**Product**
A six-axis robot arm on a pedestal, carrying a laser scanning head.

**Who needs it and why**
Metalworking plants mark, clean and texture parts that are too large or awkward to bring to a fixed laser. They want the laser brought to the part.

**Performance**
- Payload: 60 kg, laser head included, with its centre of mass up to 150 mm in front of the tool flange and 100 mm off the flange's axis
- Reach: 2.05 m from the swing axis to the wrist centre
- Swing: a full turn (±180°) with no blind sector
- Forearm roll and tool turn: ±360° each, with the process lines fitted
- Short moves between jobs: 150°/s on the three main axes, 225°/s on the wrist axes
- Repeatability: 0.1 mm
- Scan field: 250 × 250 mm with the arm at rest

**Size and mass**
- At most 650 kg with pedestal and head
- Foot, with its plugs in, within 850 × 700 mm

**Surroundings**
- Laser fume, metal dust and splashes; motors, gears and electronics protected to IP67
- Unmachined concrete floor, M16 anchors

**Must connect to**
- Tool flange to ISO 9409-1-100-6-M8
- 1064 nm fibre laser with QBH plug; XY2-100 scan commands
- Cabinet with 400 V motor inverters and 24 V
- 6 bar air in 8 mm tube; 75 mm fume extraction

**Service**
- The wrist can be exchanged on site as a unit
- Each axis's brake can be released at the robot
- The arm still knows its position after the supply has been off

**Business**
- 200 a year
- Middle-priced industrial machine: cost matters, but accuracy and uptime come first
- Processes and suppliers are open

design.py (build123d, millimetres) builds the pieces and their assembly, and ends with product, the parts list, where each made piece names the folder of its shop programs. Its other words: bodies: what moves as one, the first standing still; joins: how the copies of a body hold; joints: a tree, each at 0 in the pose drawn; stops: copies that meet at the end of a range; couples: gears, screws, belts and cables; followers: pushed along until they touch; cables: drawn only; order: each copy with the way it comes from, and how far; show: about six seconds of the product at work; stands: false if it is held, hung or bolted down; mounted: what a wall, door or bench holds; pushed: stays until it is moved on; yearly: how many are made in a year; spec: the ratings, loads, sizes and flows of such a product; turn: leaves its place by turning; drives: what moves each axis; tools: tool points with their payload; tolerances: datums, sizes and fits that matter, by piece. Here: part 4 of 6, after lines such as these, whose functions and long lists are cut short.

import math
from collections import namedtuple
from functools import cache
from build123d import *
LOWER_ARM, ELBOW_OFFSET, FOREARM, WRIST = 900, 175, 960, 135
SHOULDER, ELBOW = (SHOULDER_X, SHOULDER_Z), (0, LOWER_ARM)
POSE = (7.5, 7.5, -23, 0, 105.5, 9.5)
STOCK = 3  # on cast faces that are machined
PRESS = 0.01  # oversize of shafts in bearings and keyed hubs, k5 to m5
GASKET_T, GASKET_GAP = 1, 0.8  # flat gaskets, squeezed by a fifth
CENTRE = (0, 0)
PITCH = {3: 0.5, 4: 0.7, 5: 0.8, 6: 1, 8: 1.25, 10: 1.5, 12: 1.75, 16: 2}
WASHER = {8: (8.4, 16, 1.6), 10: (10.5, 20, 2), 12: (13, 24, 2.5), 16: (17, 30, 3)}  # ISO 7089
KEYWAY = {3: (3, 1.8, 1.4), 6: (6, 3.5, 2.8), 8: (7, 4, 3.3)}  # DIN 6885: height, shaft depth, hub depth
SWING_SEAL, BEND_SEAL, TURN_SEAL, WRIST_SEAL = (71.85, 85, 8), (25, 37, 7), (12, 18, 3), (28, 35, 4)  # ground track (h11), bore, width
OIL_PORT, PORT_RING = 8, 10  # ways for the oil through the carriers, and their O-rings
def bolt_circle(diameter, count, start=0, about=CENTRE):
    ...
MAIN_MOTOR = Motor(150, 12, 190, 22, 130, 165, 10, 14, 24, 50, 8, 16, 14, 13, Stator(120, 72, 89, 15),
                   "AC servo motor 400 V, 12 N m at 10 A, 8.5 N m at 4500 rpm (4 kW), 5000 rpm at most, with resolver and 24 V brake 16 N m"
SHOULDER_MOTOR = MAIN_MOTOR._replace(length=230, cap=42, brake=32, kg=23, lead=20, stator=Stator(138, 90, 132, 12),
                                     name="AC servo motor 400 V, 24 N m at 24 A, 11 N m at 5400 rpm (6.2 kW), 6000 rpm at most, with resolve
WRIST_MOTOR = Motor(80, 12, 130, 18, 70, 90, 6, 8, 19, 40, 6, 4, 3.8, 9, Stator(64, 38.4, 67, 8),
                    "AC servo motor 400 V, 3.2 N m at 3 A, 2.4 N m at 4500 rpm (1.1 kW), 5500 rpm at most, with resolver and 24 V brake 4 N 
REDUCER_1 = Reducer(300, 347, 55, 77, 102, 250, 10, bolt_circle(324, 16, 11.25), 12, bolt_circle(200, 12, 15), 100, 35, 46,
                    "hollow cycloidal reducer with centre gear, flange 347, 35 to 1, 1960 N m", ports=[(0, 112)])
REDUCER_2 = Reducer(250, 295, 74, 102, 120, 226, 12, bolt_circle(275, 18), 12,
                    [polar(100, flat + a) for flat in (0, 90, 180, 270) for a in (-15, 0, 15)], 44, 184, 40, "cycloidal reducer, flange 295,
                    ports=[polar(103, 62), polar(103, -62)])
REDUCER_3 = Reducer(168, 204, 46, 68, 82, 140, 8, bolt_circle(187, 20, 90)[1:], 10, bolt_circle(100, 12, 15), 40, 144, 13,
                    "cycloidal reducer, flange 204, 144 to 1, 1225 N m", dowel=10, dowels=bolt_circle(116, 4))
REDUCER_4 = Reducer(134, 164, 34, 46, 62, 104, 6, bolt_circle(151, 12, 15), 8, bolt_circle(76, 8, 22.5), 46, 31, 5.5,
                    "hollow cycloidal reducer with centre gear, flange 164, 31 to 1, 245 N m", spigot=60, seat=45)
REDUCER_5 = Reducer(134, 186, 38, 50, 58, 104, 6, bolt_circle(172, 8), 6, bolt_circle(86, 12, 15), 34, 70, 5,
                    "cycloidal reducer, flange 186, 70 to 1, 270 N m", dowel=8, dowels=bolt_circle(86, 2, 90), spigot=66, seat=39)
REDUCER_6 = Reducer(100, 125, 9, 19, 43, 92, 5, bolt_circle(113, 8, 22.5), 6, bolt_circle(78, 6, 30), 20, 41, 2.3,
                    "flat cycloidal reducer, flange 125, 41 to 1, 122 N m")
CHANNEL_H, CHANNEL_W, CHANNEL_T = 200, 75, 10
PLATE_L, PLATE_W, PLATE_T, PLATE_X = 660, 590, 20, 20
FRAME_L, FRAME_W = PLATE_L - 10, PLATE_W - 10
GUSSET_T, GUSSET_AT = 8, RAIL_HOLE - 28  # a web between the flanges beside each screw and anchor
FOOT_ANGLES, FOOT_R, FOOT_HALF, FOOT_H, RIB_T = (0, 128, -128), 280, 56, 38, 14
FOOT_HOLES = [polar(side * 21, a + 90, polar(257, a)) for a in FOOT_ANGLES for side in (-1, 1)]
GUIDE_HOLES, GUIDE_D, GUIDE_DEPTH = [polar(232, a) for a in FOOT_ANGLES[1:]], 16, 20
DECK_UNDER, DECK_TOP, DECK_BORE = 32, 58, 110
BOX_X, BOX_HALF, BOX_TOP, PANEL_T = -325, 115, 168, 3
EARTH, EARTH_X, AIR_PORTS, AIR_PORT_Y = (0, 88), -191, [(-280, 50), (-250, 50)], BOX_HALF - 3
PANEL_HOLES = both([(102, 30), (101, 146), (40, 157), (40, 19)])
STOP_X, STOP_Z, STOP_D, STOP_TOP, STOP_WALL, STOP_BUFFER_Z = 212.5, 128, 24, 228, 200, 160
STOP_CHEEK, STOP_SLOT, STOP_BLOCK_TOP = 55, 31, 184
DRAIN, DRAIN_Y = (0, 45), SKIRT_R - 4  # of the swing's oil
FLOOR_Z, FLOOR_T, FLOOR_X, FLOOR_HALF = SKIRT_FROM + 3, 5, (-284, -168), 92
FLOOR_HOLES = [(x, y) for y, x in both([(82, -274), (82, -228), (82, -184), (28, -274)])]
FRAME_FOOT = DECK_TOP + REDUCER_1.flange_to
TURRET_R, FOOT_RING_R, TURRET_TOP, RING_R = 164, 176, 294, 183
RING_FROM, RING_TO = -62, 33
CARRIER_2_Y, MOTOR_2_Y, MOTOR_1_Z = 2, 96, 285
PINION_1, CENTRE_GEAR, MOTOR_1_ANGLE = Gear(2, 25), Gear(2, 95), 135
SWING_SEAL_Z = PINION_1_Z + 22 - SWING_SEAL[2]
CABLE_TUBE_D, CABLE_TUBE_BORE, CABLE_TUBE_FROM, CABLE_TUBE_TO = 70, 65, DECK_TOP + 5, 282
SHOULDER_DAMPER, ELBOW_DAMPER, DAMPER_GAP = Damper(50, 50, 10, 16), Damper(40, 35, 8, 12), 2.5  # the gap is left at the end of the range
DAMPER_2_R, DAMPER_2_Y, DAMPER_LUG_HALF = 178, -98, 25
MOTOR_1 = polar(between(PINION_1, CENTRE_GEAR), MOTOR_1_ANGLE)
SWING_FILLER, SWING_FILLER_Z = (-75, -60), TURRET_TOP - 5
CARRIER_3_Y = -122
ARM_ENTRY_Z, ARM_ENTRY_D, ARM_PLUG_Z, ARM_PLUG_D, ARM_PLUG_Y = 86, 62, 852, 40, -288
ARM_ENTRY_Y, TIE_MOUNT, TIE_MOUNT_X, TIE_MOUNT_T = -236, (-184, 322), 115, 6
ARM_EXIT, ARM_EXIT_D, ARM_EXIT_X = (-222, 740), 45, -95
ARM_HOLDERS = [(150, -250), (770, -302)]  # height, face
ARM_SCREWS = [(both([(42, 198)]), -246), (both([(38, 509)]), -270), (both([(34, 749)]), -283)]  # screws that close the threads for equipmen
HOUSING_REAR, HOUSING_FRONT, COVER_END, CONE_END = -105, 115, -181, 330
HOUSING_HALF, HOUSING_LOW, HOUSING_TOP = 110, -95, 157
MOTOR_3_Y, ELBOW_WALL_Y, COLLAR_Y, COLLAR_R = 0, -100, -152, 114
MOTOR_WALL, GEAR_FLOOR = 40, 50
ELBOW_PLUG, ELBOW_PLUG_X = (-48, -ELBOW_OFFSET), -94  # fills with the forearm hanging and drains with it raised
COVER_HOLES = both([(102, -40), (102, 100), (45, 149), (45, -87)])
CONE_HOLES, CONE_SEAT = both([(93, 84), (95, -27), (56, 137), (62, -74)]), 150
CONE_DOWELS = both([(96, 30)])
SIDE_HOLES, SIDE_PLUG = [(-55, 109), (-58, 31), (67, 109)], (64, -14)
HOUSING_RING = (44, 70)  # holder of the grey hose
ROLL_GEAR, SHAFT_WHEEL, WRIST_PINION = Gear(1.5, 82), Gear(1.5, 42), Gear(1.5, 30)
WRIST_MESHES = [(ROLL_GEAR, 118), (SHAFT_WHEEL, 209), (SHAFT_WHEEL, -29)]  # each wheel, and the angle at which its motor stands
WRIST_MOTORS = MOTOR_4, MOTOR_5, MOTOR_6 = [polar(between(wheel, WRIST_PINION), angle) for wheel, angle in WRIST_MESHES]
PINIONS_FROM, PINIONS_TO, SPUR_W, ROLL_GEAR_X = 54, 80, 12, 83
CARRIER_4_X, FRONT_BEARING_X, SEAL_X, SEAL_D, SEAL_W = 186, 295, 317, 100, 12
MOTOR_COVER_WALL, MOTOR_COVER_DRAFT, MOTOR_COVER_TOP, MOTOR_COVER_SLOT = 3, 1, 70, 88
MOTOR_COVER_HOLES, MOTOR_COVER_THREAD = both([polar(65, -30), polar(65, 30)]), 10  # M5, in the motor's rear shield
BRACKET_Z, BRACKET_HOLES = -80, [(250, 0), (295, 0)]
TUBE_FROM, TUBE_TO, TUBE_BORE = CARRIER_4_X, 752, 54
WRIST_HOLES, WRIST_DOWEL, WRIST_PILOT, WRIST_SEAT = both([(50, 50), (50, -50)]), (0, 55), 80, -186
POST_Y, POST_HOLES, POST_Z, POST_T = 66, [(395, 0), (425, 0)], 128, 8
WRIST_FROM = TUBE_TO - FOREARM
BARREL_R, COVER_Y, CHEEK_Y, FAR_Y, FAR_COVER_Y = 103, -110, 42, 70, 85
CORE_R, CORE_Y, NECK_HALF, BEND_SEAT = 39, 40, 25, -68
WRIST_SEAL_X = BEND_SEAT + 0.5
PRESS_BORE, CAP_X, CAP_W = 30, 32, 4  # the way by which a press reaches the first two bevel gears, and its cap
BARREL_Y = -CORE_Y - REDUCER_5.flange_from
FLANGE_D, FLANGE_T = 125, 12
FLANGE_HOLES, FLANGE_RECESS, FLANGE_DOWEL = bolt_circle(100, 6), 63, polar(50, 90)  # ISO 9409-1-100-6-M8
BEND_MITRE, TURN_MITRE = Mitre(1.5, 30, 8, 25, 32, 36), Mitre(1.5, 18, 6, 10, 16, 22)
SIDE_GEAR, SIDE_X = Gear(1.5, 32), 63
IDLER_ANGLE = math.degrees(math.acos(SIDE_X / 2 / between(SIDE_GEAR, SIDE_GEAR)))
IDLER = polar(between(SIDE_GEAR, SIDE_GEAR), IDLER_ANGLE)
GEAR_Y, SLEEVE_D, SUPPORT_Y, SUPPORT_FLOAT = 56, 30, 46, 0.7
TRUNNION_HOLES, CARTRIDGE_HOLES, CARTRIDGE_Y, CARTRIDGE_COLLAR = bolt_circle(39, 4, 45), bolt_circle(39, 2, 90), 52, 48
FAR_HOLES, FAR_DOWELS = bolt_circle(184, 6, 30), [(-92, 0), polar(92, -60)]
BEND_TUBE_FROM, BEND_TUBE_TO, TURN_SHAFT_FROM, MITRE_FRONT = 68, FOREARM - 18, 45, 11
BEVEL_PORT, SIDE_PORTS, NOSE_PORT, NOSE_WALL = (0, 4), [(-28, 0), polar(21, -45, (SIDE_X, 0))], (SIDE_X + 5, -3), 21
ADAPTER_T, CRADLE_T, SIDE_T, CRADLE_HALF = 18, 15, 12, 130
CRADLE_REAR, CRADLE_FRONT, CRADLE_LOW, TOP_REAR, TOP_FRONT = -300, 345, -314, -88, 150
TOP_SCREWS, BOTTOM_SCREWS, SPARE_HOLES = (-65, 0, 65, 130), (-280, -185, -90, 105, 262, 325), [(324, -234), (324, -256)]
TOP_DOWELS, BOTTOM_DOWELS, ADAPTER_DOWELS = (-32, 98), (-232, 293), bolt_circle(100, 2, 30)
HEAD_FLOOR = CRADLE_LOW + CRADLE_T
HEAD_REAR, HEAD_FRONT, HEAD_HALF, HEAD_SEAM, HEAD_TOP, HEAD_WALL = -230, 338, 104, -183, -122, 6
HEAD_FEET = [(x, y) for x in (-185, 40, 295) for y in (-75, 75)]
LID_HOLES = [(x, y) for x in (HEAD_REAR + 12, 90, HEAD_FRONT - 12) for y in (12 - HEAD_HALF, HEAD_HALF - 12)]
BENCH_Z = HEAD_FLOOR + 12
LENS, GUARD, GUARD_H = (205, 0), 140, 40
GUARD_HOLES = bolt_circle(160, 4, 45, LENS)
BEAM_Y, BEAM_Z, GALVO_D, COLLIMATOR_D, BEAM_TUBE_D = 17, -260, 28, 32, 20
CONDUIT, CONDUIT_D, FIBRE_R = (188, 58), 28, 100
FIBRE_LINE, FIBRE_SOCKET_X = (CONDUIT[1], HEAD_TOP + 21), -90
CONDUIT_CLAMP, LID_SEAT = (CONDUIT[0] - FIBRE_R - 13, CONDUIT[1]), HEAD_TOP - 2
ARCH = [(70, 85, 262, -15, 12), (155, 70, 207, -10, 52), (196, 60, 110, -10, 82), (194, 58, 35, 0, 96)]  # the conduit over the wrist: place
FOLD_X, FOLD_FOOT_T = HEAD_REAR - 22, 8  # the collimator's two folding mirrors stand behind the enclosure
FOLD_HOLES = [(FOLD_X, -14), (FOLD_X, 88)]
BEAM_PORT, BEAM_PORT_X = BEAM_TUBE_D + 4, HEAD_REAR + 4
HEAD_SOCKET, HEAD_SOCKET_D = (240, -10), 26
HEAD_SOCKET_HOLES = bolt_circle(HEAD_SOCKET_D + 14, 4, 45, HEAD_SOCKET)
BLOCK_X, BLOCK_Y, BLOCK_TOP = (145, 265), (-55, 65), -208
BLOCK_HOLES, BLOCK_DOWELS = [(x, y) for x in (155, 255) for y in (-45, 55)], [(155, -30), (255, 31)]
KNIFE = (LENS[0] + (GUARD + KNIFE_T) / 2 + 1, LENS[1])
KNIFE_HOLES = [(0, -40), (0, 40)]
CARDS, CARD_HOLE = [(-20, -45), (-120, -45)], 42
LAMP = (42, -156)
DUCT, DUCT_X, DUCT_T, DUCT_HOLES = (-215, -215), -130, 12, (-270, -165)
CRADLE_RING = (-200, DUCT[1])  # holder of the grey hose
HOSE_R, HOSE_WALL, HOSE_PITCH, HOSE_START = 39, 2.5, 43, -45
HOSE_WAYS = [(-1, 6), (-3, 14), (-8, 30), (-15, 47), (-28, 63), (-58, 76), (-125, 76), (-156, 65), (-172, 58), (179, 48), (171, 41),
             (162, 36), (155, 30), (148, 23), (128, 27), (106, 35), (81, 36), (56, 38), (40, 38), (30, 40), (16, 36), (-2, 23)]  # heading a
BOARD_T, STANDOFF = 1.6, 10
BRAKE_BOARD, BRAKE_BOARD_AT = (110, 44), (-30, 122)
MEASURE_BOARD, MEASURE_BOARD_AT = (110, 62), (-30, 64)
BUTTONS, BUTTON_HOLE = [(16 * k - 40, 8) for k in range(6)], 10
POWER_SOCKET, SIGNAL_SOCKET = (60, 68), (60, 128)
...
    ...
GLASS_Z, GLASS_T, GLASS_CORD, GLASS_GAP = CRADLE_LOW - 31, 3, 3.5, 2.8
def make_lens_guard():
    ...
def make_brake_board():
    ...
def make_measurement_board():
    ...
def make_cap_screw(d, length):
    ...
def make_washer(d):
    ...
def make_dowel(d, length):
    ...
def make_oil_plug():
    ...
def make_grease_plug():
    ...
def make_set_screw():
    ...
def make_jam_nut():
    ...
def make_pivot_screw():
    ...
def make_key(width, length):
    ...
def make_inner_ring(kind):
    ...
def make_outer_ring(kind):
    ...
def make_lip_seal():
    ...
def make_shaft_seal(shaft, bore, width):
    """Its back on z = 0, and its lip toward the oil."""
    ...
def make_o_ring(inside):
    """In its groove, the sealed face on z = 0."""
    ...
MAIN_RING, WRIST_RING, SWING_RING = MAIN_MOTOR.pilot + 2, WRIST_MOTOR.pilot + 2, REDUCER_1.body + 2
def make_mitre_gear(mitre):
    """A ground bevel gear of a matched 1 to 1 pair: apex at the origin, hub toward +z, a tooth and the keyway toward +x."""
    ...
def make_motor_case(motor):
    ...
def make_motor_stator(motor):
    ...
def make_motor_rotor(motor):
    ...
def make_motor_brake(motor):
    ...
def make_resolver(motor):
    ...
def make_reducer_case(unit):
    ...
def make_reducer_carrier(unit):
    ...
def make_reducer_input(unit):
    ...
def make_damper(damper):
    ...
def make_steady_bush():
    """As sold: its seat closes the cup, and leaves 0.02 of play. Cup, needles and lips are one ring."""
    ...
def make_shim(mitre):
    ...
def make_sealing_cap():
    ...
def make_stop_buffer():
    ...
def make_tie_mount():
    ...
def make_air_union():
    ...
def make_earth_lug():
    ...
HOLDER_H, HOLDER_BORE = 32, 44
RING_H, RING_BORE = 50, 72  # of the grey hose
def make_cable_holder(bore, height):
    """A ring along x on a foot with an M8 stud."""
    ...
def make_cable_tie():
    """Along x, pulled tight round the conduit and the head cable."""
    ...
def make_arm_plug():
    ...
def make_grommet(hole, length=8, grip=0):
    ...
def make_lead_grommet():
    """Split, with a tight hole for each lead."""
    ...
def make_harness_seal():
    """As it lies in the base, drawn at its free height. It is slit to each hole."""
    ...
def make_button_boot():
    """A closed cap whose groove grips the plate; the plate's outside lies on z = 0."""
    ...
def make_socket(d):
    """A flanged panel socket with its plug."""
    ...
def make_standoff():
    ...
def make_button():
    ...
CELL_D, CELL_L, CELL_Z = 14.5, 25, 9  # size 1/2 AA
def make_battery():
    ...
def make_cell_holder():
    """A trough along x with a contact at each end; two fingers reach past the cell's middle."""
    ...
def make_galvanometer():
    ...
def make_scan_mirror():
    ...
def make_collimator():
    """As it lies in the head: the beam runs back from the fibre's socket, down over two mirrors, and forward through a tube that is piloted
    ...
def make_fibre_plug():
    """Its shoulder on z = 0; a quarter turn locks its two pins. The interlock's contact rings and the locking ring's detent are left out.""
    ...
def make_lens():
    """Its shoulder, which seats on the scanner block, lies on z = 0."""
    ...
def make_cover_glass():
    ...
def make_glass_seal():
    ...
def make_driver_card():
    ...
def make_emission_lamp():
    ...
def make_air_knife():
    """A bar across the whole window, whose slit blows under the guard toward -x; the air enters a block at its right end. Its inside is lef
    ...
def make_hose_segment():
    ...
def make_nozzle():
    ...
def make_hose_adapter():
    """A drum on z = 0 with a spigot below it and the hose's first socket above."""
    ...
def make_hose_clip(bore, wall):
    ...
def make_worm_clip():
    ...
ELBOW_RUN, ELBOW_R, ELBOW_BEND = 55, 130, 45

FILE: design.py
def make_duct_elbow():
    """A bend from +z toward +x."""
    with BuildPart() as bend:
        with BuildSketch() as bore:
            Circle(40.5)
            Circle(37.5, mode=Mode.SUBTRACT)
        extrude(amount=ELBOW_RUN)
        revolve(bore.sketch.moved(Pos(0, 0, ELBOW_RUN)), Axis((ELBOW_R, 0, ELBOW_RUN), (0, 1, 0)), ELBOW_BEND)
    return bend.part


# ---- How the teeth stand: the turn at which a gear has a tooth ----
def meshing(gear, turn, mate, toward):
    """The turn of mate, which lies at the angle toward as seen from gear."""
    return toward + 180 + 180 / mate.teeth - (turn - toward) * gear.teeth / mate.teeth


TURN_1 = meshing(CENTRE_GEAR, 0, PINION_1, MOTOR_1_ANGLE)
TURN_4, TURN_5, TURN_6 = (meshing(wheel, 0, WRIST_PINION, angle) for wheel, angle in WRIST_MESHES)
TURN_BEND, TURN_CROSS = 180 / BEND_MITRE.teeth, 180 / TURN_MITRE.teeth
TURN_IDLER = meshing(SIDE_GEAR, TURN_CROSS + POSE[4], SIDE_GEAR, IDLER_ANGLE)
TURN_SIDE = meshing(SIDE_GEAR, TURN_IDLER, SIDE_GEAR, -IDLER_ANGLE)


def at(link, side, level=0, spot=CENTRE, turn=0):
    return link * facing(side, level, spot, turn).location


def up(place, *levels):
    return [place * Pos(0, 0, z) for z in levels]


def keyed(place, keys):
    return [place * Pos(diameter / 2 - KEYWAY[width][1], 0, middle) for width, length, middle, diameter in keys]


def on(body, *places):
    return [(body, place) for place in places]

def hose_places():
    places, spot = [], Vector(HOSE_START, *DUCT)
    for heading, dip in HOSE_WAYS:
        turn = Rot(0, 0, heading) * Rot(0, 90 + dip, 0)
        places.append(ON_HEAD * Pos(spot) * turn)
        spot += (turn * Pos(0, 0, HOSE_PITCH)).position
    return places


PANEL_X = BOX_X - GASKET_GAP - PANEL_T
FLOOR_UNDER = FLOOR_Z - GASKET_GAP - FLOOR_T
BOARD_X = PANEL_X + STANDOFF + 2
AT_MOTOR = [at(ON_FRAME, "+Z", MOTOR_1_Z, MOTOR_1, 45), at(ON_FRAME, "+Y", MOTOR_2_Y, SHOULDER), at(ON_HOUSING, "+Y", MOTOR_3_Y, AXIS_3),
            *(at(ON_HOUSING, "-X", MOTOR_WALL, spot) for spot in WRIST_MOTORS)]
AT_ROTOR = [at(ON_FRAME, "+Z", MOTOR_1_Z, MOTOR_1, TURN_1), *AT_MOTOR[1:3],
            *(at(ON_HOUSING, "-X", MOTOR_WALL, spot, turn) for spot, turn in zip(WRIST_MOTORS, (TURN_4, TURN_5, TURN_6)))]
AT_REDUCER = {1: at(ON_FRAME, "+Z", DECK_TOP), 2: at(ON_ARM, "-Y", CARRIER_2_Y), 3: at(ON_ARM, "-Y", CARRIER_3_Y, ELBOW),
              4: at(ON_HOUSING, "-X", CARRIER_4_X), 5: at(ON_TILT, "-Y", -CORE_Y), 6: at(ON_TILT, "-X", WRIST - FLANGE_T)}
AT_SHAFTS = at(ON_TUBE, "+X")
AT_CROSS, AT_IDLER, AT_SIDE = at(ON_WRIST, "+Y", 0, CENTRE, TURN_CROSS), at(ON_TILT, "+Y", 0, IDLER, TURN_IDLER), at(ON_TILT, "+Y", 0, (SIDE_X, 0), TURN_SIDE)
AT_BEND_INPUT, AT_TURN_INPUT = at(ON_WRIST, "-Y", -CORE_Y, CENTRE, TURN_BEND), at(ON_TILT, "-X", WRIST - FLANGE_T, CENTRE, TURN_SIDE + TURN_CROSS)
BEND_BEVELS = [("bend tube", at(ON_WRIST, "-X")), ("bend input", at(ON_WRIST, "-Y", 0, CENTRE, TURN_BEND))]
TURN_BEVELS = [("turn shaft", at(ON_WRIST, "-X")), ("cross shaft", AT_CROSS), ("side shaft", AT_SIDE), ("turn input", at(ON_TILT, "+X", SIDE_X, CENTRE, TURN_SIDE + TURN_CROSS))]
AT_GALVO = [at(ON_HEAD, "+Z", BLOCK_TOP, (LENS[0], BEAM_Y)), at(ON_HEAD, "+X", LENS[0] + GALVO_REACH, (0, BEAM_Z))]
AT_ARCH = [ON_HEAD * Pos(x, y, z) * Rot(0, 0, heading) * Rot(0, dip, 0) for x, y, z, heading, dip in ARCH]
AT_BRAKE_BOARD, AT_MEASURE_BOARD = at(ON_BASE, "-X", BOARD_X + BOARD_T, BRAKE_BOARD_AT, 180), at(ON_BASE, "+X", BOARD_X, MEASURE_BOARD_AT)
BATTERY_AT = (28, -18)
AT_CELL = AT_MEASURE_BOARD * Pos(*BATTERY_AT, BOARD_T)
AT_PINION = [*up(AT_ROTOR[0], -MAIN_MOTOR.reach), at(ON_HOUSING, "+X", PINIONS_FROM, MOTOR_4, TURN_4),
             at(ON_HOUSING, "-X", PINIONS_TO, MOTOR_5, TURN_5), at(ON_HOUSING, "+X", PINIONS_FROM, MOTOR_6, TURN_6)]
AT_DUCT = at(ON_HEAD, "-X", DUCT_X - 20, DUCT)
ELBOW_MOUTH = AT_DUCT * Pos(ELBOW_R, 0, ELBOW_RUN) * Rot(0, ELBOW_BEND, 0) * Pos(-ELBOW_R, 0, 0)
MOTOR_BODIES = ["frame", "frame", "arm housing", "arm housing", "arm housing", "arm housing"]
MOTOR_KINDS = {"Main motor": (MAIN_MOTOR, (1, 3)), "Shoulder motor": (SHOULDER_MOTOR, (2,)), "Wrist motor": (WRIST_MOTOR, (4, 5, 6))}
REDUCERS = {"Swing reducer": REDUCER_1, "Shoulder reducer": REDUCER_2, "Elbow reducer": REDUCER_3, "Roll reducer": REDUCER_4, "Bend reducer": REDUCER_5, "Turn reducer": REDUCER_6}

# Bearings: the body of the outer ring, that of the inner ring, and the place
BEARING_PLACES = {
    "6919": [("arm housing", "forearm", at(ON_HOUSING, "+X", FRONT_BEARING_X))],
    "6805": [("roll input", "bend tube", at(ON_HOUSING, "+X", REAR_BEARING_X)), *(("forearm", "bend tube", p) for p in up(AT_SHAFTS, BEND_BEARING_X, BEND_BEARING_X + 7))],
    "6800": [("bend tube", "turn shaft", *up(AT_SHAFTS, NESTED_X))],
    "HK1312": [("bend tube", "turn shaft", *up(AT_SHAFTS, NEEDLE_X))],
    "6810": [("tilting body", "forearm", at(ON_WRIST, "+Y", SUPPORT_Y))],
    "6814": [("centre gear", "frame", at(ON_FRAME, "+Z", CABLE_TUBE_FROM))],
    "6900": [("arm housing", "turn shaft", at(ON_HOUSING, "+X", TURN_SHAFT_FROM)), *(("forearm", "cross shaft", p) for p in up(AT_CROSS, TURN_BACK, GEAR_Y - 6)),
             *(("tilting body", "side shaft", p) for p in up(AT_SIDE, TURN_BACK, GEAR_Y - 6)), *(("tilting body", "idler", p) for p in up(AT_IDLER, GEAR_Y - 6, FAR_Y))],
}


def screws(body, link, side, level, spots):
    return on(body, *(at(link, side, level, spot) for spot in spots))


def motor_screws(motor, numbers):
    return [place for n in numbers for place in screws(MOTOR_BODIES[n - 1], AT_MOTOR[n - 1], "+Z", motor.flange, motor_holes(motor, CENTRE))]


# Cap screws ISO 4762, class 12.9, set with a threadlocker that also seals the holes that reach the oil: thread, length, places
SCREWS = {
    "Pedestal screw": (12, 30, screws("base", ON_BASE, "-Z", -PLATE_T - CHANNEL_T - WASHER[12][2], PLATE_HOLES)),
    "Base bolt": (16, 60, screws("base", ON_BASE, "+Z", FOOT_H + WASHER[16][2], FOOT_HOLES)),
    "Connector plate screw": (6, 12, screws("base", ON_BASE, "-X", PANEL_X, PANEL_HOLES)),
    "Floor cover screw": (4, 12, screws("base", ON_BASE, "-Z", FLOOR_UNDER, FLOOR_HOLES)),
    "Socket screw": (3, 6, screws("base", ON_BASE, "-X", PANEL_X - 3, SOCKET_HOLES)),
    "Board screw": (3, 6, screws("base", ON_BASE, "+X", BOARD_X + BOARD_T, STANDOFF_HOLES)),
    "Earth screw": (6, 8, screws("base", ON_BASE, "-X", EARTH_X - 1, [EARTH])),
    "Tie mount screw": (6, 12, screws("lower arm", ON_ARM, "+X", TIE_MOUNT_X + TIE_MOUNT_T, [TIE_MOUNT])),
    "Blanking screw": (8, 10, [p for spots, face in ARM_SCREWS for p in screws("lower arm", ON_ARM, "-Y", face, spots)]),
    "Swing carrier screw": (12, 50, screws("base", ON_BASE, "-Z", DECK_UNDER, REDUCER_1.carrier_holes)),
    "Swing case screw": (10, 40, screws("frame", AT_REDUCER[1], "-Z", REDUCER_1.flange_from, REDUCER_1.case_holes)),
    "Shoulder carrier screw": (12, 50, screws("frame", ON_FRAME, "+Y", RING_TO - STOCK, about(REDUCER_2.carrier_holes, SHOULDER))),
    "Shoulder screw": (12, 50, screws("lower arm", AT_REDUCER[2], "-Z", REDUCER_2.flange_from - WASHER[12][2], REDUCER_2.case_holes)),
    "Elbow screw": (8, 40, screws("lower arm", AT_REDUCER[3], "-Z", REDUCER_3.flange_from - WASHER[8][2], REDUCER_3.case_holes)),
    "Elbow carrier screw": (10, 40, screws("arm housing", ON_HOUSING, "+Y", ELBOW_WALL_Y + WASHER[10][2], about(REDUCER_3.carrier_holes, AXIS_3))),
    "Main motor screw": (10, 30, motor_screws(MAIN_MOTOR, (1, 2, 3))),
    "Wrist motor screw": (6, 20, motor_screws(WRIST_MOTOR, (4, 5, 6))),
    "Rear cover screw": (5, 20, screws("arm housing", ON_HOUSING, "-X", HOUSING_REAR - 11, COVER_HOLES)),
    "Motor cover screw": (5, 12, screws("arm housing", AT_MOTOR[2], "+Z", MAIN_MOTOR.length + MOTOR_COVER_WALL, MOTOR_COVER_HOLES)),
    "Roll case screw": (6, 25, screws("arm housing", AT_REDUCER[4], "+Z", REDUCER_4.flange_to, REDUCER_4.case_holes)),
    "Roll carrier screw": (8, 60, screws("forearm", ON_TUBE, "-X", CARRIER_4_X - REDUCER_4.seat, REDUCER_4.carrier_holes)),
    "Cone screw": (8, 50, screws("arm housing", ON_HOUSING, "+X", CONE_SEAT, CONE_HOLES)),
    "Bracket screw": (6, 12, screws("arm housing", ON_HOUSING, "-Z", BRACKET_Z - BRACKET_T, BRACKET_HOLES)),
    "Post screw": (6, 16, screws("forearm", ON_TUBE, "+Y", POST_Y + POST_T, POST_HOLES)),
    "Wrist screw": (10, 40, screws("forearm", ON_WRIST, "+X", WRIST_SEAT, WRIST_HOLES)),
    "Retainer screw": (4, 10, screws("forearm", ON_WRIST, "-X", WRIST_FROM - 7, bolt_circle(50, 3, 90))),
    "Trunnion screw": (4, 16, screws("forearm", ON_WRIST, "+Y", CORE_Y + 8, TRUNNION_HOLES)),
    "Cartridge screw": (3, 8, screws("tilting body", ON_TILT, "+Y", CARTRIDGE_Y + 2, about(CARTRIDGE_HOLES, (SIDE_X, 0)))),
    "Bend carrier screw": (6, 50, screws("forearm", ON_WRIST, "-Y", -CORE_Y - REDUCER_5.seat, REDUCER_5.carrier_holes)),
    "Wrist cover screw": (6, 35, screws("tilting body", ON_TILT, "-Y", BARREL_Y - 25, REDUCER_5.case_holes)),
    "Gear cover screw": (6, 20, screws("tilting body", ON_TILT, "+Y", FAR_Y + 9, FAR_HOLES)),
    "Turn case screw": (5, 20, screws("tilting body", AT_REDUCER[6], "-Z", REDUCER_6.flange_from, REDUCER_6.case_holes)),
    "Flange screw": (6, 16, screws("head", ON_FLANGE, "+X", WRIST - FLANGE_T + 5.5, REDUCER_6.carrier_holes)),
    "Tool screw": (8, 45, screws("head", ON_HEAD, "-Z", -ADAPTER_T - CRADLE_T, TOOL_HOLES)),
    **{name: (6, 25, [p for side in ("-Y", "+Y") for p in screws("head", ON_HEAD, side, sign(side) * CRADLE_HALF, spots)])
       for name, spots in (("Top plate screw", SIDE_SCREWS[:len(TOP_SCREWS)]), ("Bottom plate screw", SIDE_SCREWS[len(TOP_SCREWS):]))},
    "Duct plate screw": (6, 25, screws("head", ON_HEAD, "+Y", -INSIDE_HALF, DUCT_SCREWS)),
    "Hose adapter screw": (5, 20, screws("head", ON_HEAD, "-X", DUCT_X - DUCT_T, DRUM_HOLES)),
    "Head foot screw": (6, 25, screws("head", ON_HEAD, "-Z", CRADLE_LOW, HEAD_FEET)),
    "Guard screw": (6, 35, screws("head", ON_HEAD, "-Z", CRADLE_LOW - 23, GUARD_HOLES)),
    "Knife screw": (4, 35, screws("head", ON_HEAD, "-Z", CRADLE_LOW - 23, about(KNIFE_HOLES, KNIFE))),
    "Block screw": (5, 16, screws("head", ON_HEAD, "-Z", HEAD_FLOOR + 6, BLOCK_HOLES)),
    "Galvanometer screw": (4, 12, [p for place in AT_GALVO for p in screws("head", place, "+Z", 4, bolt_circle(GALVO_CIRCLE, 2))]),
    "Head socket screw": (3, 10, screws("head", ON_HEAD, "+Z", LID_SEAT + 3, HEAD_SOCKET_HOLES)),
    "Card screw": (4, 12, screws("head", ON_HEAD, "+Z", BENCH_Z + 4, CARD_HOLES)),
    "Collimator foot screw": (6, 20, screws("head", ON_HEAD, "+Z", HEAD_FLOOR + FOLD_FOOT_T, FOLD_HOLES)),
    "Lid screw": (5, 50, screws("head", ON_HEAD, "+Z", HEAD_SEAM + 40, LID_HOLES)),
}

# Every copy: its body and its place
RAIL_Z = -PLATE_T - CHANNEL_H / 2
AT_RAILS = [ON_BASE * Pos(PLATE_X, 0, RAIL_Z) * Rot(0, 0, a) * Pos(span / 2 - CHANNEL_W, 0) for a, span in ((90, FRAME_W), (270, FRAME_W), (180, FRAME_L), (0, FRAME_L))]
PLACES = {
    "Long rail": on("base", *AT_RAILS[:2]),
    "Cross rail": on("base", *AT_RAILS[2:]),
    "Gusset": on("base", *(at(rail, "+Y", y - GUSSET_T / 2) for rail in AT_RAILS for y in (-GUSSET_AT, GUSSET_AT))),
    "Pedestal washer": screws("base", ON_BASE, "-Z", -PLATE_T - CHANNEL_T, PLATE_HOLES),
    "Mounting plate": on("base", *up(ON_BASE, -PLATE_T)),
    "Guide pin": screws("base", ON_BASE, "+Z", -12, GUIDE_HOLES),
    "Base": on("base", ON_BASE),
    "Base washer": screws("base", ON_BASE, "+Z", FOOT_H, FOOT_HOLES),
    "Stop pin": on("stop pin", ON_BASE * Pos(STOP_X, 0, STOP_Z)),
    "Pivot screw": screws("base", ON_BASE, "+X", STOP_WALL, [(0, STOP_Z)]),
    "Stop buffer": on("base", *(at(ON_BASE, side, sign(side) * STOP_CHEEK, (STOP_X, STOP_BUFFER_Z)) for side in ("-Y", "+Y"))),
    "Gasket": on("base", at(ON_BASE, "+X", BOX_X - GASKET_GAP)),
    "Connector plate": on("base", at(ON_BASE, "+X", PANEL_X)),
    "Button boot": screws("base", ON_BASE, "-X", PANEL_X, about(BUTTONS, BRAKE_BOARD_AT)),
    "Harness seal": on("base", ON_BASE),
    "Floor gasket": on("base", *up(ON_BASE, FLOOR_Z - GASKET_GAP)),
    "Floor cover": on("base", *up(ON_BASE, FLOOR_UNDER)),
    "Power socket": on("base", at(ON_BASE, "-X", PANEL_X, POWER_SOCKET)),
    "Signal socket": on("base", at(ON_BASE, "-X", PANEL_X, SIGNAL_SOCKET)),
    "Standoff": screws("base", ON_BASE, "+X", PANEL_X, STANDOFF_HOLES),
    "Brake board": on("base", AT_BRAKE_BOARD),
    "Brake button": screws("base", AT_BRAKE_BOARD, "+Z", BOARD_T, BUTTONS),
    "Measurement board": on("base", AT_MEASURE_BOARD),
    "Cell holder": on("base", AT_CELL),
    "Battery": on("base", at(AT_CELL, "+X", 0, (0, CELL_Z))),
    "Earth lug": screws("base", ON_BASE, "-X", EARTH_X, [EARTH]),
    "Air union": screws("base", ON_BASE, "+Y", AIR_PORT_Y, AIR_PORTS),
    "Swing reducer case": on("frame", AT_REDUCER[1]),
    "Swing reducer carrier": on("base", at(ON_BASE, "+Z", DECK_TOP)),
    "Swing reducer input": on("centre gear", AT_REDUCER[1]),
    "Frame": on("frame", ON_FRAME),
    "Cable tube": on("frame", ON_FRAME),
    "Swing seal": on("centre gear", at(ON_FRAME, "+Z", SWING_SEAL_Z)),
    "Swing O-ring": on("frame", at(ON_FRAME, "-Z", FRAME_FOOT)),
    "Main O-ring": [*zip(MOTOR_BODIES[:3], AT_MOTOR[:3]), ("frame", at(ON_FRAME, "-Y", CARRIER_2_Y, SHOULDER)), ("arm housing", at(ON_ELBOW, "-Y", CARRIER_3_Y))],
    "Wrist O-ring": list(zip(MOTOR_BODIES[3:], AT_MOTOR[3:])),
    "Port O-ring": screws("base", ON_BASE, "+Z", DECK_TOP, REDUCER_1.ports) + screws("frame", ON_FRAME, "-Y", CARRIER_2_Y, SHOULDER_PLUGS),
    "Harness grommet": on("frame", at(ON_FRAME, "+Z", TURRET_TOP), at(ON_FRAME, "-Z", CABLE_TUBE_FROM)),
    "Exit grommet": screws("lower arm", ON_ARM, "-X", ARM_EXIT_X, [ARM_EXIT]),
    "Entry grommet": screws("lower arm", ON_ARM, "-Y", ARM_ENTRY_Y, [(0, ARM_ENTRY_Z)]),
    "Swing pinion": on("rotor 1", AT_PINION[0]),
    "Set screw": [(f"rotor {n}", at(place, "-X", -(motor.shaft + PRESS) / 2 - 5, (0, level))) for n, place, (motor, level)
                  in zip((1, 4, 5, 6), AT_PINION, [(MAIN_MOTOR, SWING_SET_Z)] + [(WRIST_MOTOR, WRIST_SET_Z)] * 3)],
    "Oil plug": [*screws("base", ON_BASE, "+Y", DRAIN_Y, [DRAIN]), *screws("frame", ON_FRAME, "+Z", SWING_FILLER_Z, [SWING_FILLER]), *screws("frame", ON_FRAME, "+Y", RING_TO - STOCK, SHOULDER_PLUGS),
                 *screws("arm housing", ON_HOUSING, "-Y", 8 - HOUSING_HALF, [SIDE_PLUG]), *screws("arm housing", ON_HOUSING, "-X", ELBOW_PLUG_X, [ELBOW_PLUG])],
    "Shoulder damper": on("lower arm", *(at(ON_ARM, side, sign(side) * DAMPER_LUG_HALF, (DAMPER_2_Y, DAMPER_2_R)) for side in ("-X", "+X"))),
    "Elbow damper": on("lower arm", *(ON_ARM * place for place in ELBOW_STOPS)),
    "Shoulder reducer case": on("lower arm", AT_REDUCER[2]),
    "Shoulder reducer carrier": on("frame", at(ON_FRAME, "-Y", CARRIER_2_Y, SHOULDER)),
    "Shoulder reducer input": on("rotor 2", at(ON_FRAME, "-Y", CARRIER_2_Y, SHOULDER)),
    "Shoulder washer": screws("lower arm", AT_REDUCER[2], "-Z", REDUCER_2.flange_from, REDUCER_2.case_holes),
    "Lower arm": on("lower arm", ON_ARM),
    "Arm plug": on("lower arm", at(ON_ARM, "-Y", ARM_PLUG_Y, (0, ARM_PLUG_Z))),
    "Cable holder": [*on("lower arm", *(at(ON_ARM, "-Y", face, (0, z), 90) for z, face in ARM_HOLDERS)), ("forearm", at(ON_TUBE, "-Y", POST_Y, (POST_HOLES[0][0], POST_Z)))],
    "Tie mount": screws("lower arm", ON_ARM, "+X", TIE_MOUNT_X, [TIE_MOUNT]),
    "Hose holder": [*screws("arm housing", ON_HOUSING, "+Y", HOUSING_HALF - 2, [HOUSING_RING]), *screws("head", ON_HEAD, "+Y", CRADLE_HALF, [CRADLE_RING])],
    "Elbow reducer case": on("lower arm", AT_REDUCER[3]),
    "Elbow reducer carrier": on("arm housing", at(ON_ELBOW, "-Y", CARRIER_3_Y)),
    "Elbow reducer input": on("rotor 3", at(ON_ELBOW, "-Y", CARRIER_3_Y)),
    "Elbow washer": screws("lower arm", AT_REDUCER[3], "-Z", REDUCER_3.flange_from, REDUCER_3.case_holes),
    "Carrier washer": screws("arm housing", ON_HOUSING, "+Y", ELBOW_WALL_Y, about(REDUCER_3.carrier_holes, AXIS_3)),
    "Arm housing": on("arm housing", ON_HOUSING),
    "Rear cover": on("arm housing", ON_HOUSING),
    "Motor cover": on("arm housing", AT_MOTOR[2]),
    "Grommet": on("arm housing", at(ON_HOUSING, "-X", COVER_END, COVER_ENTRY)),
    "Cone": on("arm housing", ON_HOUSING),
    "Cable bracket": on("arm housing", ON_HOUSING * Pos(0, 0, BRACKET_Z)),
    "Lip seal": on("arm housing", at(ON_HOUSING, "-X", SEAL_X + SEAL_W)),
    "Roll pinion": on("rotor 4", AT_PINION[1]),
    "Motor pinion": [("rotor 5", AT_PINION[2]), ("rotor 6", AT_PINION[3])],
    "Roll reducer case": on("arm housing", AT_REDUCER[4]),
    "Roll reducer carrier": on("forearm", at(ON_TUBE, "-X", CARRIER_4_X)),
    "Roll reducer input": on("roll input", AT_REDUCER[4]),
    "Forearm tube": on("forearm", ON_TUBE),
    "Cable post": on("forearm", at(ON_TUBE, "-Y", POST_Y + POST_T)),
    "Jam nut": screws("forearm", ON_TUBE, "+Y", POST_Y + POST_T, [(POST_HOLES[0][0], POST_Z)]),
    "Bend tube": on("bend tube", AT_SHAFTS),
    "Bend seal": on("roll input", at(ON_HOUSING, "-X", BEND_SEAL_X + BEND_SEAL[2])),
    "Steady bush": on("bend tube", *up(AT_SHAFTS, REAR_STEP - STEADY_L, FRONT_STEP)),
    "Turn seal": on("bend tube", at(ON_TUBE, "-X", TURN_SEAL_X)),
    "Bend wheel": on("bend tube", *up(AT_SHAFTS, BEND_TUBE_FROM)),
    "Turn shaft": on("turn shaft", AT_SHAFTS),
    "Turn wheel": on("turn shaft", *up(AT_SHAFTS, PINIONS_FROM)),
    "Small key": [*on("bend tube", *keyed(AT_SHAFTS, BEND_KEYS)), *on("turn shaft", *keyed(AT_SHAFTS, TURN_KEYS)), *on("cross shaft", *keyed(AT_CROSS, CROSS_KEYS)),
                  *on("side shaft", *keyed(AT_SIDE, CROSS_KEYS)), *on("idler", *keyed(AT_IDLER, CROSS_KEYS[1:])),
                  *on("bend input", *keyed(AT_BEND_INPUT, [BEND_INPUT_KEY])), *on("turn input", *keyed(AT_TURN_INPUT, [TURN_INPUT_KEY]))],
    "Wrist housing": on("forearm", ON_WRIST),
    "Sealing cap": on("forearm", at(ON_WRIST, "+X", CAP_X)),
    "Bearing spacer": on("forearm", at(ON_WRIST, "+X")),
    "Gear spacer": on("bend tube", at(ON_WRIST, "+X")),
    "Retainer": on("forearm", at(ON_WRIST, "+X", WRIST_FROM - 7)),
    "Wrist seal": on("forearm", at(ON_WRIST, "+X", WRIST_SEAL_X)),
    "Bend bevel gear": BEND_BEVELS,
    "Turn bevel gear": TURN_BEVELS,
    "Bend shim": [(body, *up(place, BEND_MITRE.back)) for body, place in BEND_BEVELS],
    "Turn shim": [(body, *up(place, TURN_MITRE.back)) for body, place in TURN_BEVELS],
    "Port plug": [*on("forearm", *(at(ON_WRIST, side, sign(side) * CORE_R, BEVEL_PORT) for side in ("-Z", "+Z"))),
                  *on("tilting body", *(at(ON_TILT, side, sign(side) * NOSE_WALL, NOSE_PORT) for side in ("-Z", "+Z"))), *screws("tilting body", ON_TILT, "+Y", FAR_COVER_Y, SIDE_PORTS)],
    "Trunnion": on("forearm", at(ON_WRIST, "+Y")),
    "Cross shaft": [("cross shaft", AT_CROSS), ("side shaft", AT_SIDE)],
    "Idler shaft": on("idler", AT_IDLER),
    "Side gear": [(body, place * Pos(0, 0, GEAR_Y)) for body, place in (("cross shaft", AT_CROSS), ("idler", AT_IDLER), ("side shaft", AT_SIDE))],
    "Tilting body": on("tilting body", ON_TILT),
    "Cartridge": on("tilting body", at(ON_TILT, "+Y", 0, (SIDE_X, 0))),
    "Gear cover": on("tilting body", at(ON_TILT, "-Y")),
    "Bend reducer case": on("tilting body", AT_REDUCER[5]),
    "Bend reducer carrier": on("forearm", at(ON_WRIST, "-Y", -CORE_Y)),
    "Bend reducer input": on("bend input", AT_BEND_INPUT),
    "Wrist cover": on("tilting body", at(ON_TILT, "-Y", BARREL_Y)),
    "Grease plug": on("tilting body", at(ON_TILT, "-Y", COVER_Y)),
    "Rim plug": on("tilting body", *(ON_TILT * place * Pos(0, 0, -1) for place in RIM_SEATS)),
    "Turn reducer case": on("tilting body", AT_REDUCER[6]),
    "Turn reducer carrier": on("head", at(ON_FLANGE, "-X", WRIST - FLANGE_T)),
    "Turn reducer input": on("turn input", AT_TURN_INPUT),
    "Tool flange": on("head", at(ON_FLANGE, "+X", WRIST - FLANGE_T)),
    "Dowel": [*screws("arm housing", ON_HOUSING, "+X", HOUSING_FRONT - 10, CONE_DOWELS), *screws("forearm", ON_TUBE, "+X", TUBE_TO - 10, [WRIST_DOWEL]),
              *screws("tilting body", ON_TILT, "+Y", FAR_Y - 10, FAR_DOWELS), *screws("head", ON_FLANGE, "+X", WRIST - 10, [FLANGE_DOWEL]),
              *screws("forearm", ON_WRIST, "-Y", 10 - CORE_Y, REDUCER_5.dowels), *screws("head", ON_FLANGE, "+X", WRIST + ADAPTER_T - 10, ADAPTER_DOWELS)],
    "Carrier dowel": screws("arm housing", ON_ELBOW, "-Y", CARRIER_3_Y + 15, REDUCER_3.dowels),
    "Plate dowel": [p for side in ("-Y", "+Y") for p in screws("head", ON_HEAD, side, sign(side) * (INSIDE_HALF - SIDE_T), SIDE_DOWELS)],
    "Scanner dowel": screws("head", ON_HEAD, "-Z", CRADLE_LOW + 40, BLOCK_DOWELS),
    "Adapter": on("head", at(ON_FLANGE, "+X", WRIST)),
    "Top plate": on("head", *up(ON_HEAD, -ADAPTER_T - CRADLE_T)),
    "Side plate": on("head", at(ON_HEAD, "-Y", -INSIDE_HALF), at(ON_HEAD, "-Y", CRADLE_HALF)),
    "Bottom plate": on("head", *up(ON_HEAD, CRADLE_LOW)),
    "Head housing": on("head", ON_HEAD),
    "Head gasket": on("head", *up(ON_HEAD, HEAD_RIM)),
    "Head lid": on("head", ON_HEAD),
    "Scanner block": on("head", ON_HEAD),
    "Galvanometer": on("head", *AT_GALVO),
    "Scan mirror": [("mirror x", AT_GALVO[0] * Rot(0, 0, -45)), ("mirror y", AT_GALVO[1] * Rot(0, 0, 45))],
    "Collimator": on("head", ON_HEAD),
    "Driver card": screws("head", ON_HEAD, "+Z", BENCH_Z, CARDS),
    "Emission lamp": on("head", at(ON_HEAD, "-Y", 1.5 - HEAD_HALF, LAMP)),
    "Conduit fitting": on("head", at(ON_HEAD, "+Z", LID_SEAT, CONDUIT_CLAMP)),
    "Fibre plug": on("head", at(ON_HEAD, "+X", FIBRE_SOCKET_X, FIBRE_LINE)),
    "Beam grommet": on("head", at(ON_HEAD, "-X", BEAM_PORT_X, (BEAM_Y, BEAM_Z))),
    "Head socket": on("head", at(ON_HEAD, "+Z", LID_SEAT, HEAD_SOCKET)),
    "Cable tie": on("head", AT_ARCH[0], AT_ARCH[-1]),
    "Lens": on("head", at(ON_HEAD, "+Z", BENCH_Z, LENS)),
    "Cover glass": on("head", at(ON_HEAD, "+Z", GLASS_Z, LENS)),
    "Glass seal": on("head", at(ON_HEAD, "+Z", GLASS_Z + GLASS_T + GLASS_GAP / 2, LENS)),
    "Lens guard": on("head", ON_HEAD),
    "Air knife": on("head", at(ON_HEAD, "+Z", CRADLE_LOW, KNIFE)),
    "Duct plate": on("head", at(ON_HEAD, "+X", DUCT_X - DUCT_T)),
    "Hose adapter": on("head", at(ON_HEAD, "+X", DUCT_X, DUCT)),

    "Hose clip": on("head", at(ON_HEAD, "+X", DUCT_X + 60, DUCT)),
    "Drum clip": on("head", at(ON_HEAD, "+X", DUCT_X + 10, DUCT)),
    "Duct elbow": on("head", AT_DUCT),
    "Worm clip": on("head", *up(AT_DUCT, 8)),
    "Hose segment": on("head", *hose_places()[:-1]),
    "Nozzle": on("head", hose_places()[-1]),
    **{f"{kind} {part}": [(MOTOR_BODIES[n - 1], AT_MOTOR[n - 1]) for n in numbers] for kind, (motor, numbers) in MOTOR_KINDS.items() for part in ("case", "stator", "brake", "resolver")},
    **{f"{kind} rotor": [(f"rotor {n}", AT_ROTOR[n - 1]) for n in numbers] for kind, (motor, numbers) in MOTOR_KINDS.items()},
    **{f"Bearing {kind} {ring} ring": [(row[k], row[2]) for row in rows] for kind, rows in BEARING_PLACES.items() for k, ring in enumerate(("outer", "inner"))},
    **{name: places for name, (d, length, places) in SCREWS.items()},
}


def placed(name, piece):
    return [place * piece for body, place in PLACES[name]]


def screwed(name):
    return placed(name, make_cap_screw(*SCREWS[name][:2]))


if __name__ == "__main__":
    assembly = Compound(children=[
        *placed("Long rail", make_long_rail()),  # Long rail
        *placed("Cross rail", make_cross_rail()),  # Cross rail
        *placed("Gusset", make_gusset()),  # Gusset
        *placed("Pedestal washer", make_washer(12)),  # Pedestal washer
        *placed("Mounting plate", make_mounting_plate()),  # Mounting plate
        *placed("Guide pin", make_dowel(GUIDE_D, 30)),  # Guide pin
        *placed("Base", make_base()),  # Base
        *placed("Base washer", make_washer(16)),  # Base washer
        *placed("Stop pin", make_stop_pin()),  # Stop pin
        *placed("Pivot screw", make_pivot_screw()),  # Pivot screw
        *placed("Stop buffer", make_stop_buffer()),  # Stop buffer
        *placed("Gasket", make_gasket()),  # Gasket
        *placed("Connector plate", make_connector_plate()),  # Connector plate
        *placed("Button boot", make_button_boot()),  # Button boot
        *placed("Harness seal", make_harness_seal()),  # Harness seal
        *placed("Floor gasket", make_floor_gasket()),  # Floor gasket
        *placed("Floor cover", make_floor_cover()),  # Floor cover
        *placed("Power socket", make_socket(SOCKETS[0][1])),  # Power socket
        *placed("Signal socket", make_socket(SOCKETS[1][1])),  # Signal socket
        *placed("Standoff", make_standoff()),  # Standoff
        *placed("Brake board", make_brake_board()),  # Brake board
        *placed("Brake button", make_button()),  # Brake button
        *placed("Measurement board", make_measurement_board()),  # Measurement board
        *placed("Cell holder", make_cell_holder()),  # Cell holder
        *placed("Battery", make_battery()),  # Battery
        *placed("Earth lug", make_earth_lug()),  # Earth lug
        *placed("Air union", make_air_union()),  # Air union
        *placed("Swing reducer case", make_reducer_case(REDUCER_1)),  # Swing reducer case
        *placed("Swing reducer carrier", make_reducer_carrier(REDUCER_1)),  # Swing reducer carrier
        *placed("Swing reducer input", make_reducer_input(REDUCER_1)),  # Swing reducer input
        *placed("Frame", make_frame()),  # Frame
        *placed("Cable tube", make_cable_tube()),  # Cable tube
        *placed("Swing seal", make_shaft_seal(*SWING_SEAL)),  # Swing seal
        *placed("Swing O-ring", make_o_ring(SWING_RING)),  # Swing O-ring
        *placed("Main O-ring", make_o_ring(MAIN_RING)),  # Main O-ring
        *placed("Wrist O-ring", make_o_ring(WRIST_RING)),  # Wrist O-ring
        *placed("Port O-ring", make_o_ring(PORT_RING)),  # Port O-ring
        *placed("Harness grommet", make_grommet(CABLE_TUBE_BORE)),  # Harness grommet
        *placed("Entry grommet", make_grommet(ARM_ENTRY_D)),  # Entry grommet
        *placed("Exit grommet", make_grommet(ARM_EXIT_D)),  # Exit grommet
        *placed("Swing pinion", make_swing_pinion()),  # Swing pinion
        *placed("Set screw", make_set_screw()),  # Set screw
        *placed("Oil plug", make_oil_plug()),  # Oil plug
        *placed("Shoulder damper", make_damper(SHOULDER_DAMPER)),  # Shoulder damper
        *placed("Elbow damper", make_damper(ELBOW_DAMPER)),  # Elbow damper
        *placed("Shoulder reducer case", make_reducer_case(REDUCER_2)),  # Shoulder reducer case
        *placed("Shoulder reducer carrier", make_reducer_carrier(REDUCER_2)),  # Shoulder reducer carrier
        *placed("Shoulder reducer input", make_reducer_input(REDUCER_2)),  # Shoulder reducer input
        *placed("Shoulder washer", make_washer(12)),  # Shoulder washer
        *placed("Lower arm", make_lower_arm()),  # Lower arm
        *placed("Arm plug", make_arm_plug()),  # Arm plug
        *placed("Cable holder", make_cable_holder(HOLDER_BORE, HOLDER_H)),  # Cable holder
        *placed("Hose holder", make_cable_holder(RING_BORE, RING_H)),  # Hose holder
        *placed("Tie mount", make_tie_mount()),  # Tie mount
        *placed("Elbow reducer case", make_reducer_case(REDUCER_3)),  # Elbow reducer case
        *placed("Elbow reducer carrier", make_reducer_carrier(REDUCER_3)),  # Elbow reducer carrier
        *placed("Elbow reducer input", make_reducer_input(REDUCER_3)),  # Elbow reducer input
        *placed("Elbow washer", make_washer(8)),  # Elbow washer
        *placed("Carrier washer", make_washer(10)),  # Carrier washer
        *placed("Arm housing", make_arm_housing()),  # Arm housing
        *placed("Rear cover", make_rear_cover()),  # Rear cover
        *placed("Motor cover", make_motor_cover()),  # Motor cover
        *placed("Grommet", make_lead_grommet()),  # Grommet
        *placed("Cone", make_cone()),  # Cone
        *placed("Cable bracket", make_cable_bracket()),  # Cable bracket
        *placed("Lip seal", make_lip_seal()),  # Lip seal
        *placed("Roll pinion", make_roll_pinion()),  # Roll pinion
        *placed("Motor pinion", make_motor_pinion()),  # Motor pinion
        *placed("Roll reducer case", make_reducer_case(REDUCER_4)),  # Roll reducer case
        *placed("Roll reducer carrier", make_reducer_carrier(REDUCER_4)),  # Roll reducer carrier
        *placed("Roll reducer input", make_reducer_input(REDUCER_4)),  # Roll reducer input
        *placed("Forearm tube", make_forearm_tube()),  # Forearm tube
        *placed("Cable post", make_cable_post()),  # Cable post
        *placed("Jam nut", make_jam_nut()),  # Jam nut
        *placed("Bend tube", make_bend_tube()),  # Bend tube
        *placed("Bend seal", make_shaft_seal(*BEND_SEAL)),  # Bend seal
        *placed("Steady bush", make_steady_bush()),  # Steady bush
        *placed("Turn seal", make_shaft_seal(*TURN_SEAL)),  # Turn seal
        *placed("Bend wheel", make_bend_wheel()),  # Bend wheel
        *placed("Turn shaft", make_turn_shaft()),  # Turn shaft
        *placed("Turn wheel", make_turn_wheel()),  # Turn wheel
        *placed("Small key", make_key(*SMALL_KEY)),  # Small key
        *placed("Wrist housing", make_wrist_housing()),  # Wrist housing
        *placed("Sealing cap", make_sealing_cap()),  # Sealing cap
        *placed("Bearing spacer", make_bearing_spacer()),  # Bearing spacer
        *placed("Gear spacer", make_gear_spacer()),  # Gear spacer
        *placed("Retainer", make_retainer()),  # Retainer
        *placed("Bend bevel gear", make_mitre_gear(BEND_MITRE)),  # Bend bevel gear
        *placed("Turn bevel gear", make_mitre_gear(TURN_MITRE)),  # Turn bevel gear
        *placed("Bend shim", make_shim(BEND_MITRE)),  # Bend shim
        *placed("Turn shim", make_shim(TURN_MITRE)),  # Turn shim
        *placed("Wrist seal", make_shaft_seal(*WRIST_SEAL)),  # Wrist seal
        *placed("Port plug", make_grease_plug()),  # Port plug
        *placed("Trunnion", make_trunnion()),  # Trunnion
        *placed("Cross shaft", make_cross_shaft()),  # Cross shaft
        *placed("Idler shaft", make_idler_shaft()),  # Idler shaft
        *placed("Side gear", make_side_gear()),  # Side gear
        *placed("Tilting body", make_tilting_body()),  # Tilting body
        *placed("Cartridge", make_cartridge()),  # Cartridge
        *placed("Gear cover", make_gear_cover()),  # Gear cover
        *placed("Bend reducer case", make_reducer_case(REDUCER_5)),  # Bend reducer case
        *placed("Bend reducer carrier", make_reducer_carrier(REDUCER_5)),  # Bend reducer carrier
        *placed("Bend reducer input", make_reducer_input(REDUCER_5)),  # Bend reducer input
        *placed("Wrist cover", make_wrist_cover()),  # Wrist cover
        *placed("Grease plug", make_grease_plug()),  # Grease plug
        *placed("Rim plug", make_grease_plug()),  # Rim plug
        *placed("Turn reducer case", make_reducer_case(REDUCER_6)),  # Turn reducer case
        *placed("Turn reducer carrier", make_reducer_carrier(REDUCER_6)),  # Turn reducer carrier
        *placed("Turn reducer input", make_reducer_input(REDUCER_6)),  # Turn reducer input
        *placed("Tool flange", make_tool_flange()),  # Tool flange
        *placed("Dowel", make_dowel(8, 20)),  # Dowel
        *placed("Carrier dowel", make_dowel(10, 30)),  # Carrier dowel
        *placed("Plate dowel", make_dowel(6, 24)),  # Plate dowel
        *placed("Scanner dowel", make_dowel(8, 40)),  # Scanner dowel
        *placed("Adapter", make_adapter()),  # Adapter
        *placed("Top plate", make_top_plate()),  # Top plate
        *placed("Side plate", make_side_plate()),  # Side plate
        *placed("Bottom plate", make_bottom_plate()),  # Bottom plate
        *placed("Head housing", make_head_housing()),  # Head housing
        *placed("Head gasket", make_head_gasket()),  # Head gasket
        *placed("Head lid", make_head_lid()),  # Head lid
        *placed("Scanner block", make_scanner_block()),  # Scanner block
        *placed("Galvanometer", make_galvanometer()),  # Galvanometer
        *placed("Scan mirror", make_scan_mirror()),  # Scan mirror
        *placed("Collimator", make_collimator()),  # Collimator
        *placed("Driver card", make_driver_card()),  # Driver card
        *placed("Emission lamp", make_emission_lamp()),  # Emission lamp
        *placed("Conduit fitting", make_cable_holder(CONDUIT_D, FIBRE_LINE[1] - LID_SEAT)),  # Conduit fitting
        *placed("Fibre plug", make_fibre_plug()),  # Fibre plug
        *placed("Beam grommet", make_grommet(BEAM_PORT, grip=0.2)),  # Beam grommet
        *placed("Head socket", make_socket(HEAD_SOCKET_D)),  # Head socket
        *placed("Cable tie", make_cable_tie()),  # Cable tie
        *placed("Lens", make_lens()),  # Lens
        *placed("Cover glass", make_cover_glass()),  # Cover glass
        *placed("Glass seal", make_glass_seal()),  # Glass seal
        *placed("Lens guard", make_lens_guard()),  # Lens guard
        *placed("Air knife", make_air_knife()),  # Air knife
        *placed("Duct plate", make_duct_plate()),  # Duct plate
        *placed("Hose adapter", make_hose_adapter()),  # Hose adapter
        *placed("Hose clip", make_hose_clip(88, 5)),  # Hose clip
        *placed("Drum clip", make_hose_clip(114, 3.5)),  # Drum clip
        *placed("Duct elbow", make_duct_elbow()),  # Duct elbow
        *placed("Worm clip", make_worm_clip()),  # Worm clip
        *placed("Hose segment", make_hose_segment()),  # Hose segment
        *placed("Nozzle", make_nozzle()),  # Nozzle
        *placed("Main motor case", make_motor_case(MAIN_MOTOR)),  # Main motor case
        *placed("Main motor stator", make_motor_stator(MAIN_MOTOR)),  # Main motor stator
        *placed("Main motor brake", make_motor_brake(MAIN_MOTOR)),  # Main motor brake
        *placed("Main motor resolver", make_resolver(MAIN_MOTOR)),  # Main motor resolver
        *placed("Shoulder motor case", make_motor_case(SHOULDER_MOTOR)),  # Shoulder motor case
        *placed("Shoulder motor stator", make_motor_stator(SHOULDER_MOTOR)),  # Shoulder motor stator
        *placed("Shoulder motor brake", make_motor_brake(SHOULDER_MOTOR)),  # Shoulder motor brake
        *placed("Shoulder motor resolver", make_resolver(SHOULDER_MOTOR)),  # Shoulder motor resolver
        *placed("Wrist motor case", make_motor_case(WRIST_MOTOR)),  # Wrist motor case
        *placed("Wrist motor stator", make_motor_stator(WRIST_MOTOR)),  # Wrist motor stator
        *placed("Wrist motor brake", make_motor_brake(WRIST_MOTOR)),  # Wrist motor brake
        *placed("Wrist motor resolver", make_resolver(WRIST_MOTOR)),  # Wrist motor resolver
        *placed("Main motor rotor", make_motor_rotor(MAIN_MOTOR)),  # Main motor rotor
        *placed("Shoulder motor rotor", make_motor_rotor(SHOULDER_MOTOR)),  # Shoulder motor rotor
        *placed("Wrist motor rotor", make_motor_rotor(WRIST_MOTOR)),  # Wrist motor rotor
        *placed("Bearing 6919 outer ring", make_outer_ring("6919")),  # Bearing 6919 outer ring
        *placed("Bearing 6919 inner ring", make_inner_ring("6919")),  # Bearing 6919 inner ring
        *placed("Bearing 6800 outer ring", make_outer_ring("6800")),  # Bearing 6800 outer ring
        *placed("Bearing 6800 inner ring", make_inner_ring("6800")),  # Bearing 6800 inner ring
        *placed("Bearing 6805 outer ring", make_outer_ring("6805")),  # Bearing 6805 outer ring
        *placed("Bearing 6805 inner ring", make_inner_ring("6805")),  # Bearing 6805 inner ring
        *placed("Bearing HK1312 outer ring", make_outer_ring("HK1312")),  # Bearing HK1312 outer ring
        *placed("Bearing HK1312 inner ring", make_inner_ring("HK1312")),  # Bearing HK1312 inner ring
        *placed("Bearing 6810 outer ring", make_outer_ring("6810")),  # Bearing 6810 outer ring
        *placed("Bearing 6810 inner ring", make_inner_ring("6810")),  # Bearing 6810 inner ring
        *placed("Bearing 6814 outer ring", make_outer_ring("6814")),  # Bearing 6814 outer ring
        *placed("Bearing 6814 inner ring", make_inner_ring("6814")),  # Bearing 6814 inner ring
        *placed("Bearing 6900 outer ring", make_outer_ring("6900")),  # Bearing 6900 outer ring
        *placed("Bearing 6900 inner ring", make_inner_ring("6900")),  # Bearing 6900 inner ring
        *screwed("Pedestal screw"),  # Pedestal screw
        *screwed("Base bolt"),  # Base bolt
        *screwed("Connector plate screw"),  # Connector plate screw
        *screwed("Floor cover screw"),  # Floor cover screw
        *screwed("Socket screw"),  # Socket screw
        *screwed("Board screw"),  # Board screw
        *screwed("Earth screw"),  # Earth screw
        *screwed("Tie mount screw"),  # Tie mount screw
        *screwed("Blanking screw"),  # Blanking screw
        *screwed("Swing carrier screw"),  # Swing carrier screw
        *screwed("Swing case screw"),  # Swing case screw
        *screwed("Shoulder carrier screw"),  # Shoulder carrier screw
        *screwed("Shoulder screw"),  # Shoulder screw
        *screwed("Elbow screw"),  # Elbow screw
        *screwed("Elbow carrier screw"),  # Elbow carrier screw
        *screwed("Main motor screw"),  # Main motor screw
        *screwed("Wrist motor screw"),  # Wrist motor screw
        *screwed("Rear cover screw"),  # Rear cover screw
        *screwed("Motor cover screw"),  # Motor cover screw
        *screwed("Roll case screw"),  # Roll case screw
        *screwed("Roll carrier screw"),  # Roll carrier screw
        *screwed("Cone screw"),  # Cone screw
        *screwed("Bracket screw"),  # Bracket screw
        *screwed("Post screw"),  # Post screw
        *screwed("Wrist screw"),  # Wrist screw
        *screwed("Retainer screw"),  # Retainer screw
        *screwed("Trunnion screw"),  # Trunnion screw
        *screwed("Cartridge screw"),  # Cartridge screw
        *screwed("Bend carrier screw"),  # Bend carrier screw
        *screwed("Wrist cover screw"),  # Wrist cover screw
        *screwed("Gear cover screw"),  # Gear cover screw
        *screwed("Turn case screw"),  # Turn case screw
        *screwed("Flange screw"),  # Flange screw
        *screwed("Tool screw"),  # Tool screw
        *screwed("Top plate screw"),  # Top plate screw
        *screwed("Bottom plate screw"),  # Bottom plate screw
        *screwed("Duct plate screw"),  # Duct plate screw
        *screwed("Hose adapter screw"),  # Hose adapter screw
        *screwed("Head foot screw"),  # Head foot screw
        *screwed("Guard screw"),  # Guard screw
        *screwed("Knife screw"),  # Knife screw
        *screwed("Block screw"),  # Block screw
        *screwed("Galvanometer screw"),  # Galvanometer screw
        *screwed("Head socket screw"),  # Head socket screw
        *screwed("Card screw"),  # Card screw
        *screwed("Collimator foot screw"),  # Collimator foot screw
        *screwed("Lid screw"),  # Lid screw
    ])


# ---- The product ----
def spot_of(place, *spot):
    return [round(v, 3) for v in (place * Pos(*spot)).position]


def way_of(place, *way):
    return [round(v, 7) for v in (place * Pos(*way)).position - place.position]


def copies(name):
    return [f"{name}-{k + 1}" for k in range(len(PLACES[name]))]


def place_of(copy):
    name, _, number = copy.rpartition("-")
    return PLACES[name][int(number) - 1][1]


WHITE = "#dcdce0 paint"
IRON, CAST_ALUMINIUM, ALUMINIUM, GEAR_STEEL, SHAFT_STEEL, TUBE_STEEL, STEEL = (
    "ductile iron", "aluminium A356", "aluminium 6061-T6", "case-hardening steel 16MnCr5", "alloy steel 42CrMo4", "steel C45", "mild steel S235")
SHAFTING = "hardened shaft steel"
MADE = [
    (STEEL, "black paint", ["Long rail", "Cross rail", "Gusset"]),
    (STEEL, "zinc steel", ["Mounting plate", "Connector plate", "Floor cover", "Retainer", "Cable post", "Cable bracket"]),
    (TUBE_STEEL, "steel", ["Cable tube"]),
    (SHAFTING, "steel", ["Turn shaft"]),
    ("PC", "#dcdce0 plastic", ["Motor cover"]),
    ("rubber NBR", "black rubber", ["Gasket", "Floor gasket", "Head gasket"]),
    ("FR4", "green plastic", ["Brake board", "Measurement board"]),
    (IRON, WHITE, ["Base", "Frame", "Lower arm", "Forearm tube"]),
    (CAST_ALUMINIUM, WHITE, ["Arm housing", "Rear cover", "Cone", "Wrist housing", "Tilting body"]),
    (ALUMINIUM, WHITE, ["Wrist cover", "Gear cover"]),
    (GEAR_STEEL, "steel", ["Swing pinion", "Roll pinion", "Motor pinion", "Bend wheel", "Turn wheel", "Side gear"]),
    (SHAFT_STEEL, "steel", ["Bend tube", "Cross shaft", "Idler shaft", "Trunnion", "Cartridge", "Gear spacer"]),
    (SHAFT_STEEL, "zinc steel", ["Stop pin", "Tool flange"]),
    (ALUMINIUM, "aluminium", ["Bearing spacer", "Adapter", "Top plate", "Side plate", "Bottom plate", "Scanner block"]),
    (ALUMINIUM, "black paint", ["Lens guard", "Duct plate"]),
    (CAST_ALUMINIUM, "#23252e paint", ["Head housing"]),
    (CAST_ALUMINIUM, "#c4184e paint", ["Head lid"]),
]


def thread(male, d, start, end, spot=CENTRE, pitch=None):
    return {"male": male, "d": d, "pitch": pitch or PITCH[d], "from": [*spot, start], "to": [*spot, end]}


def bought(name, material, finish, grams, *threads):
    return {"bought": name, "material": material, "finish": finish, "grams": round(grams, 1), **({"threads": list(threads)} if threads else {})}


HOSE = "modular suction hose 75 mm with adapter and nozzle"
GALVO = "galvanometer scanner motor with mirror, 10 mm beam, 15 V 2 A"
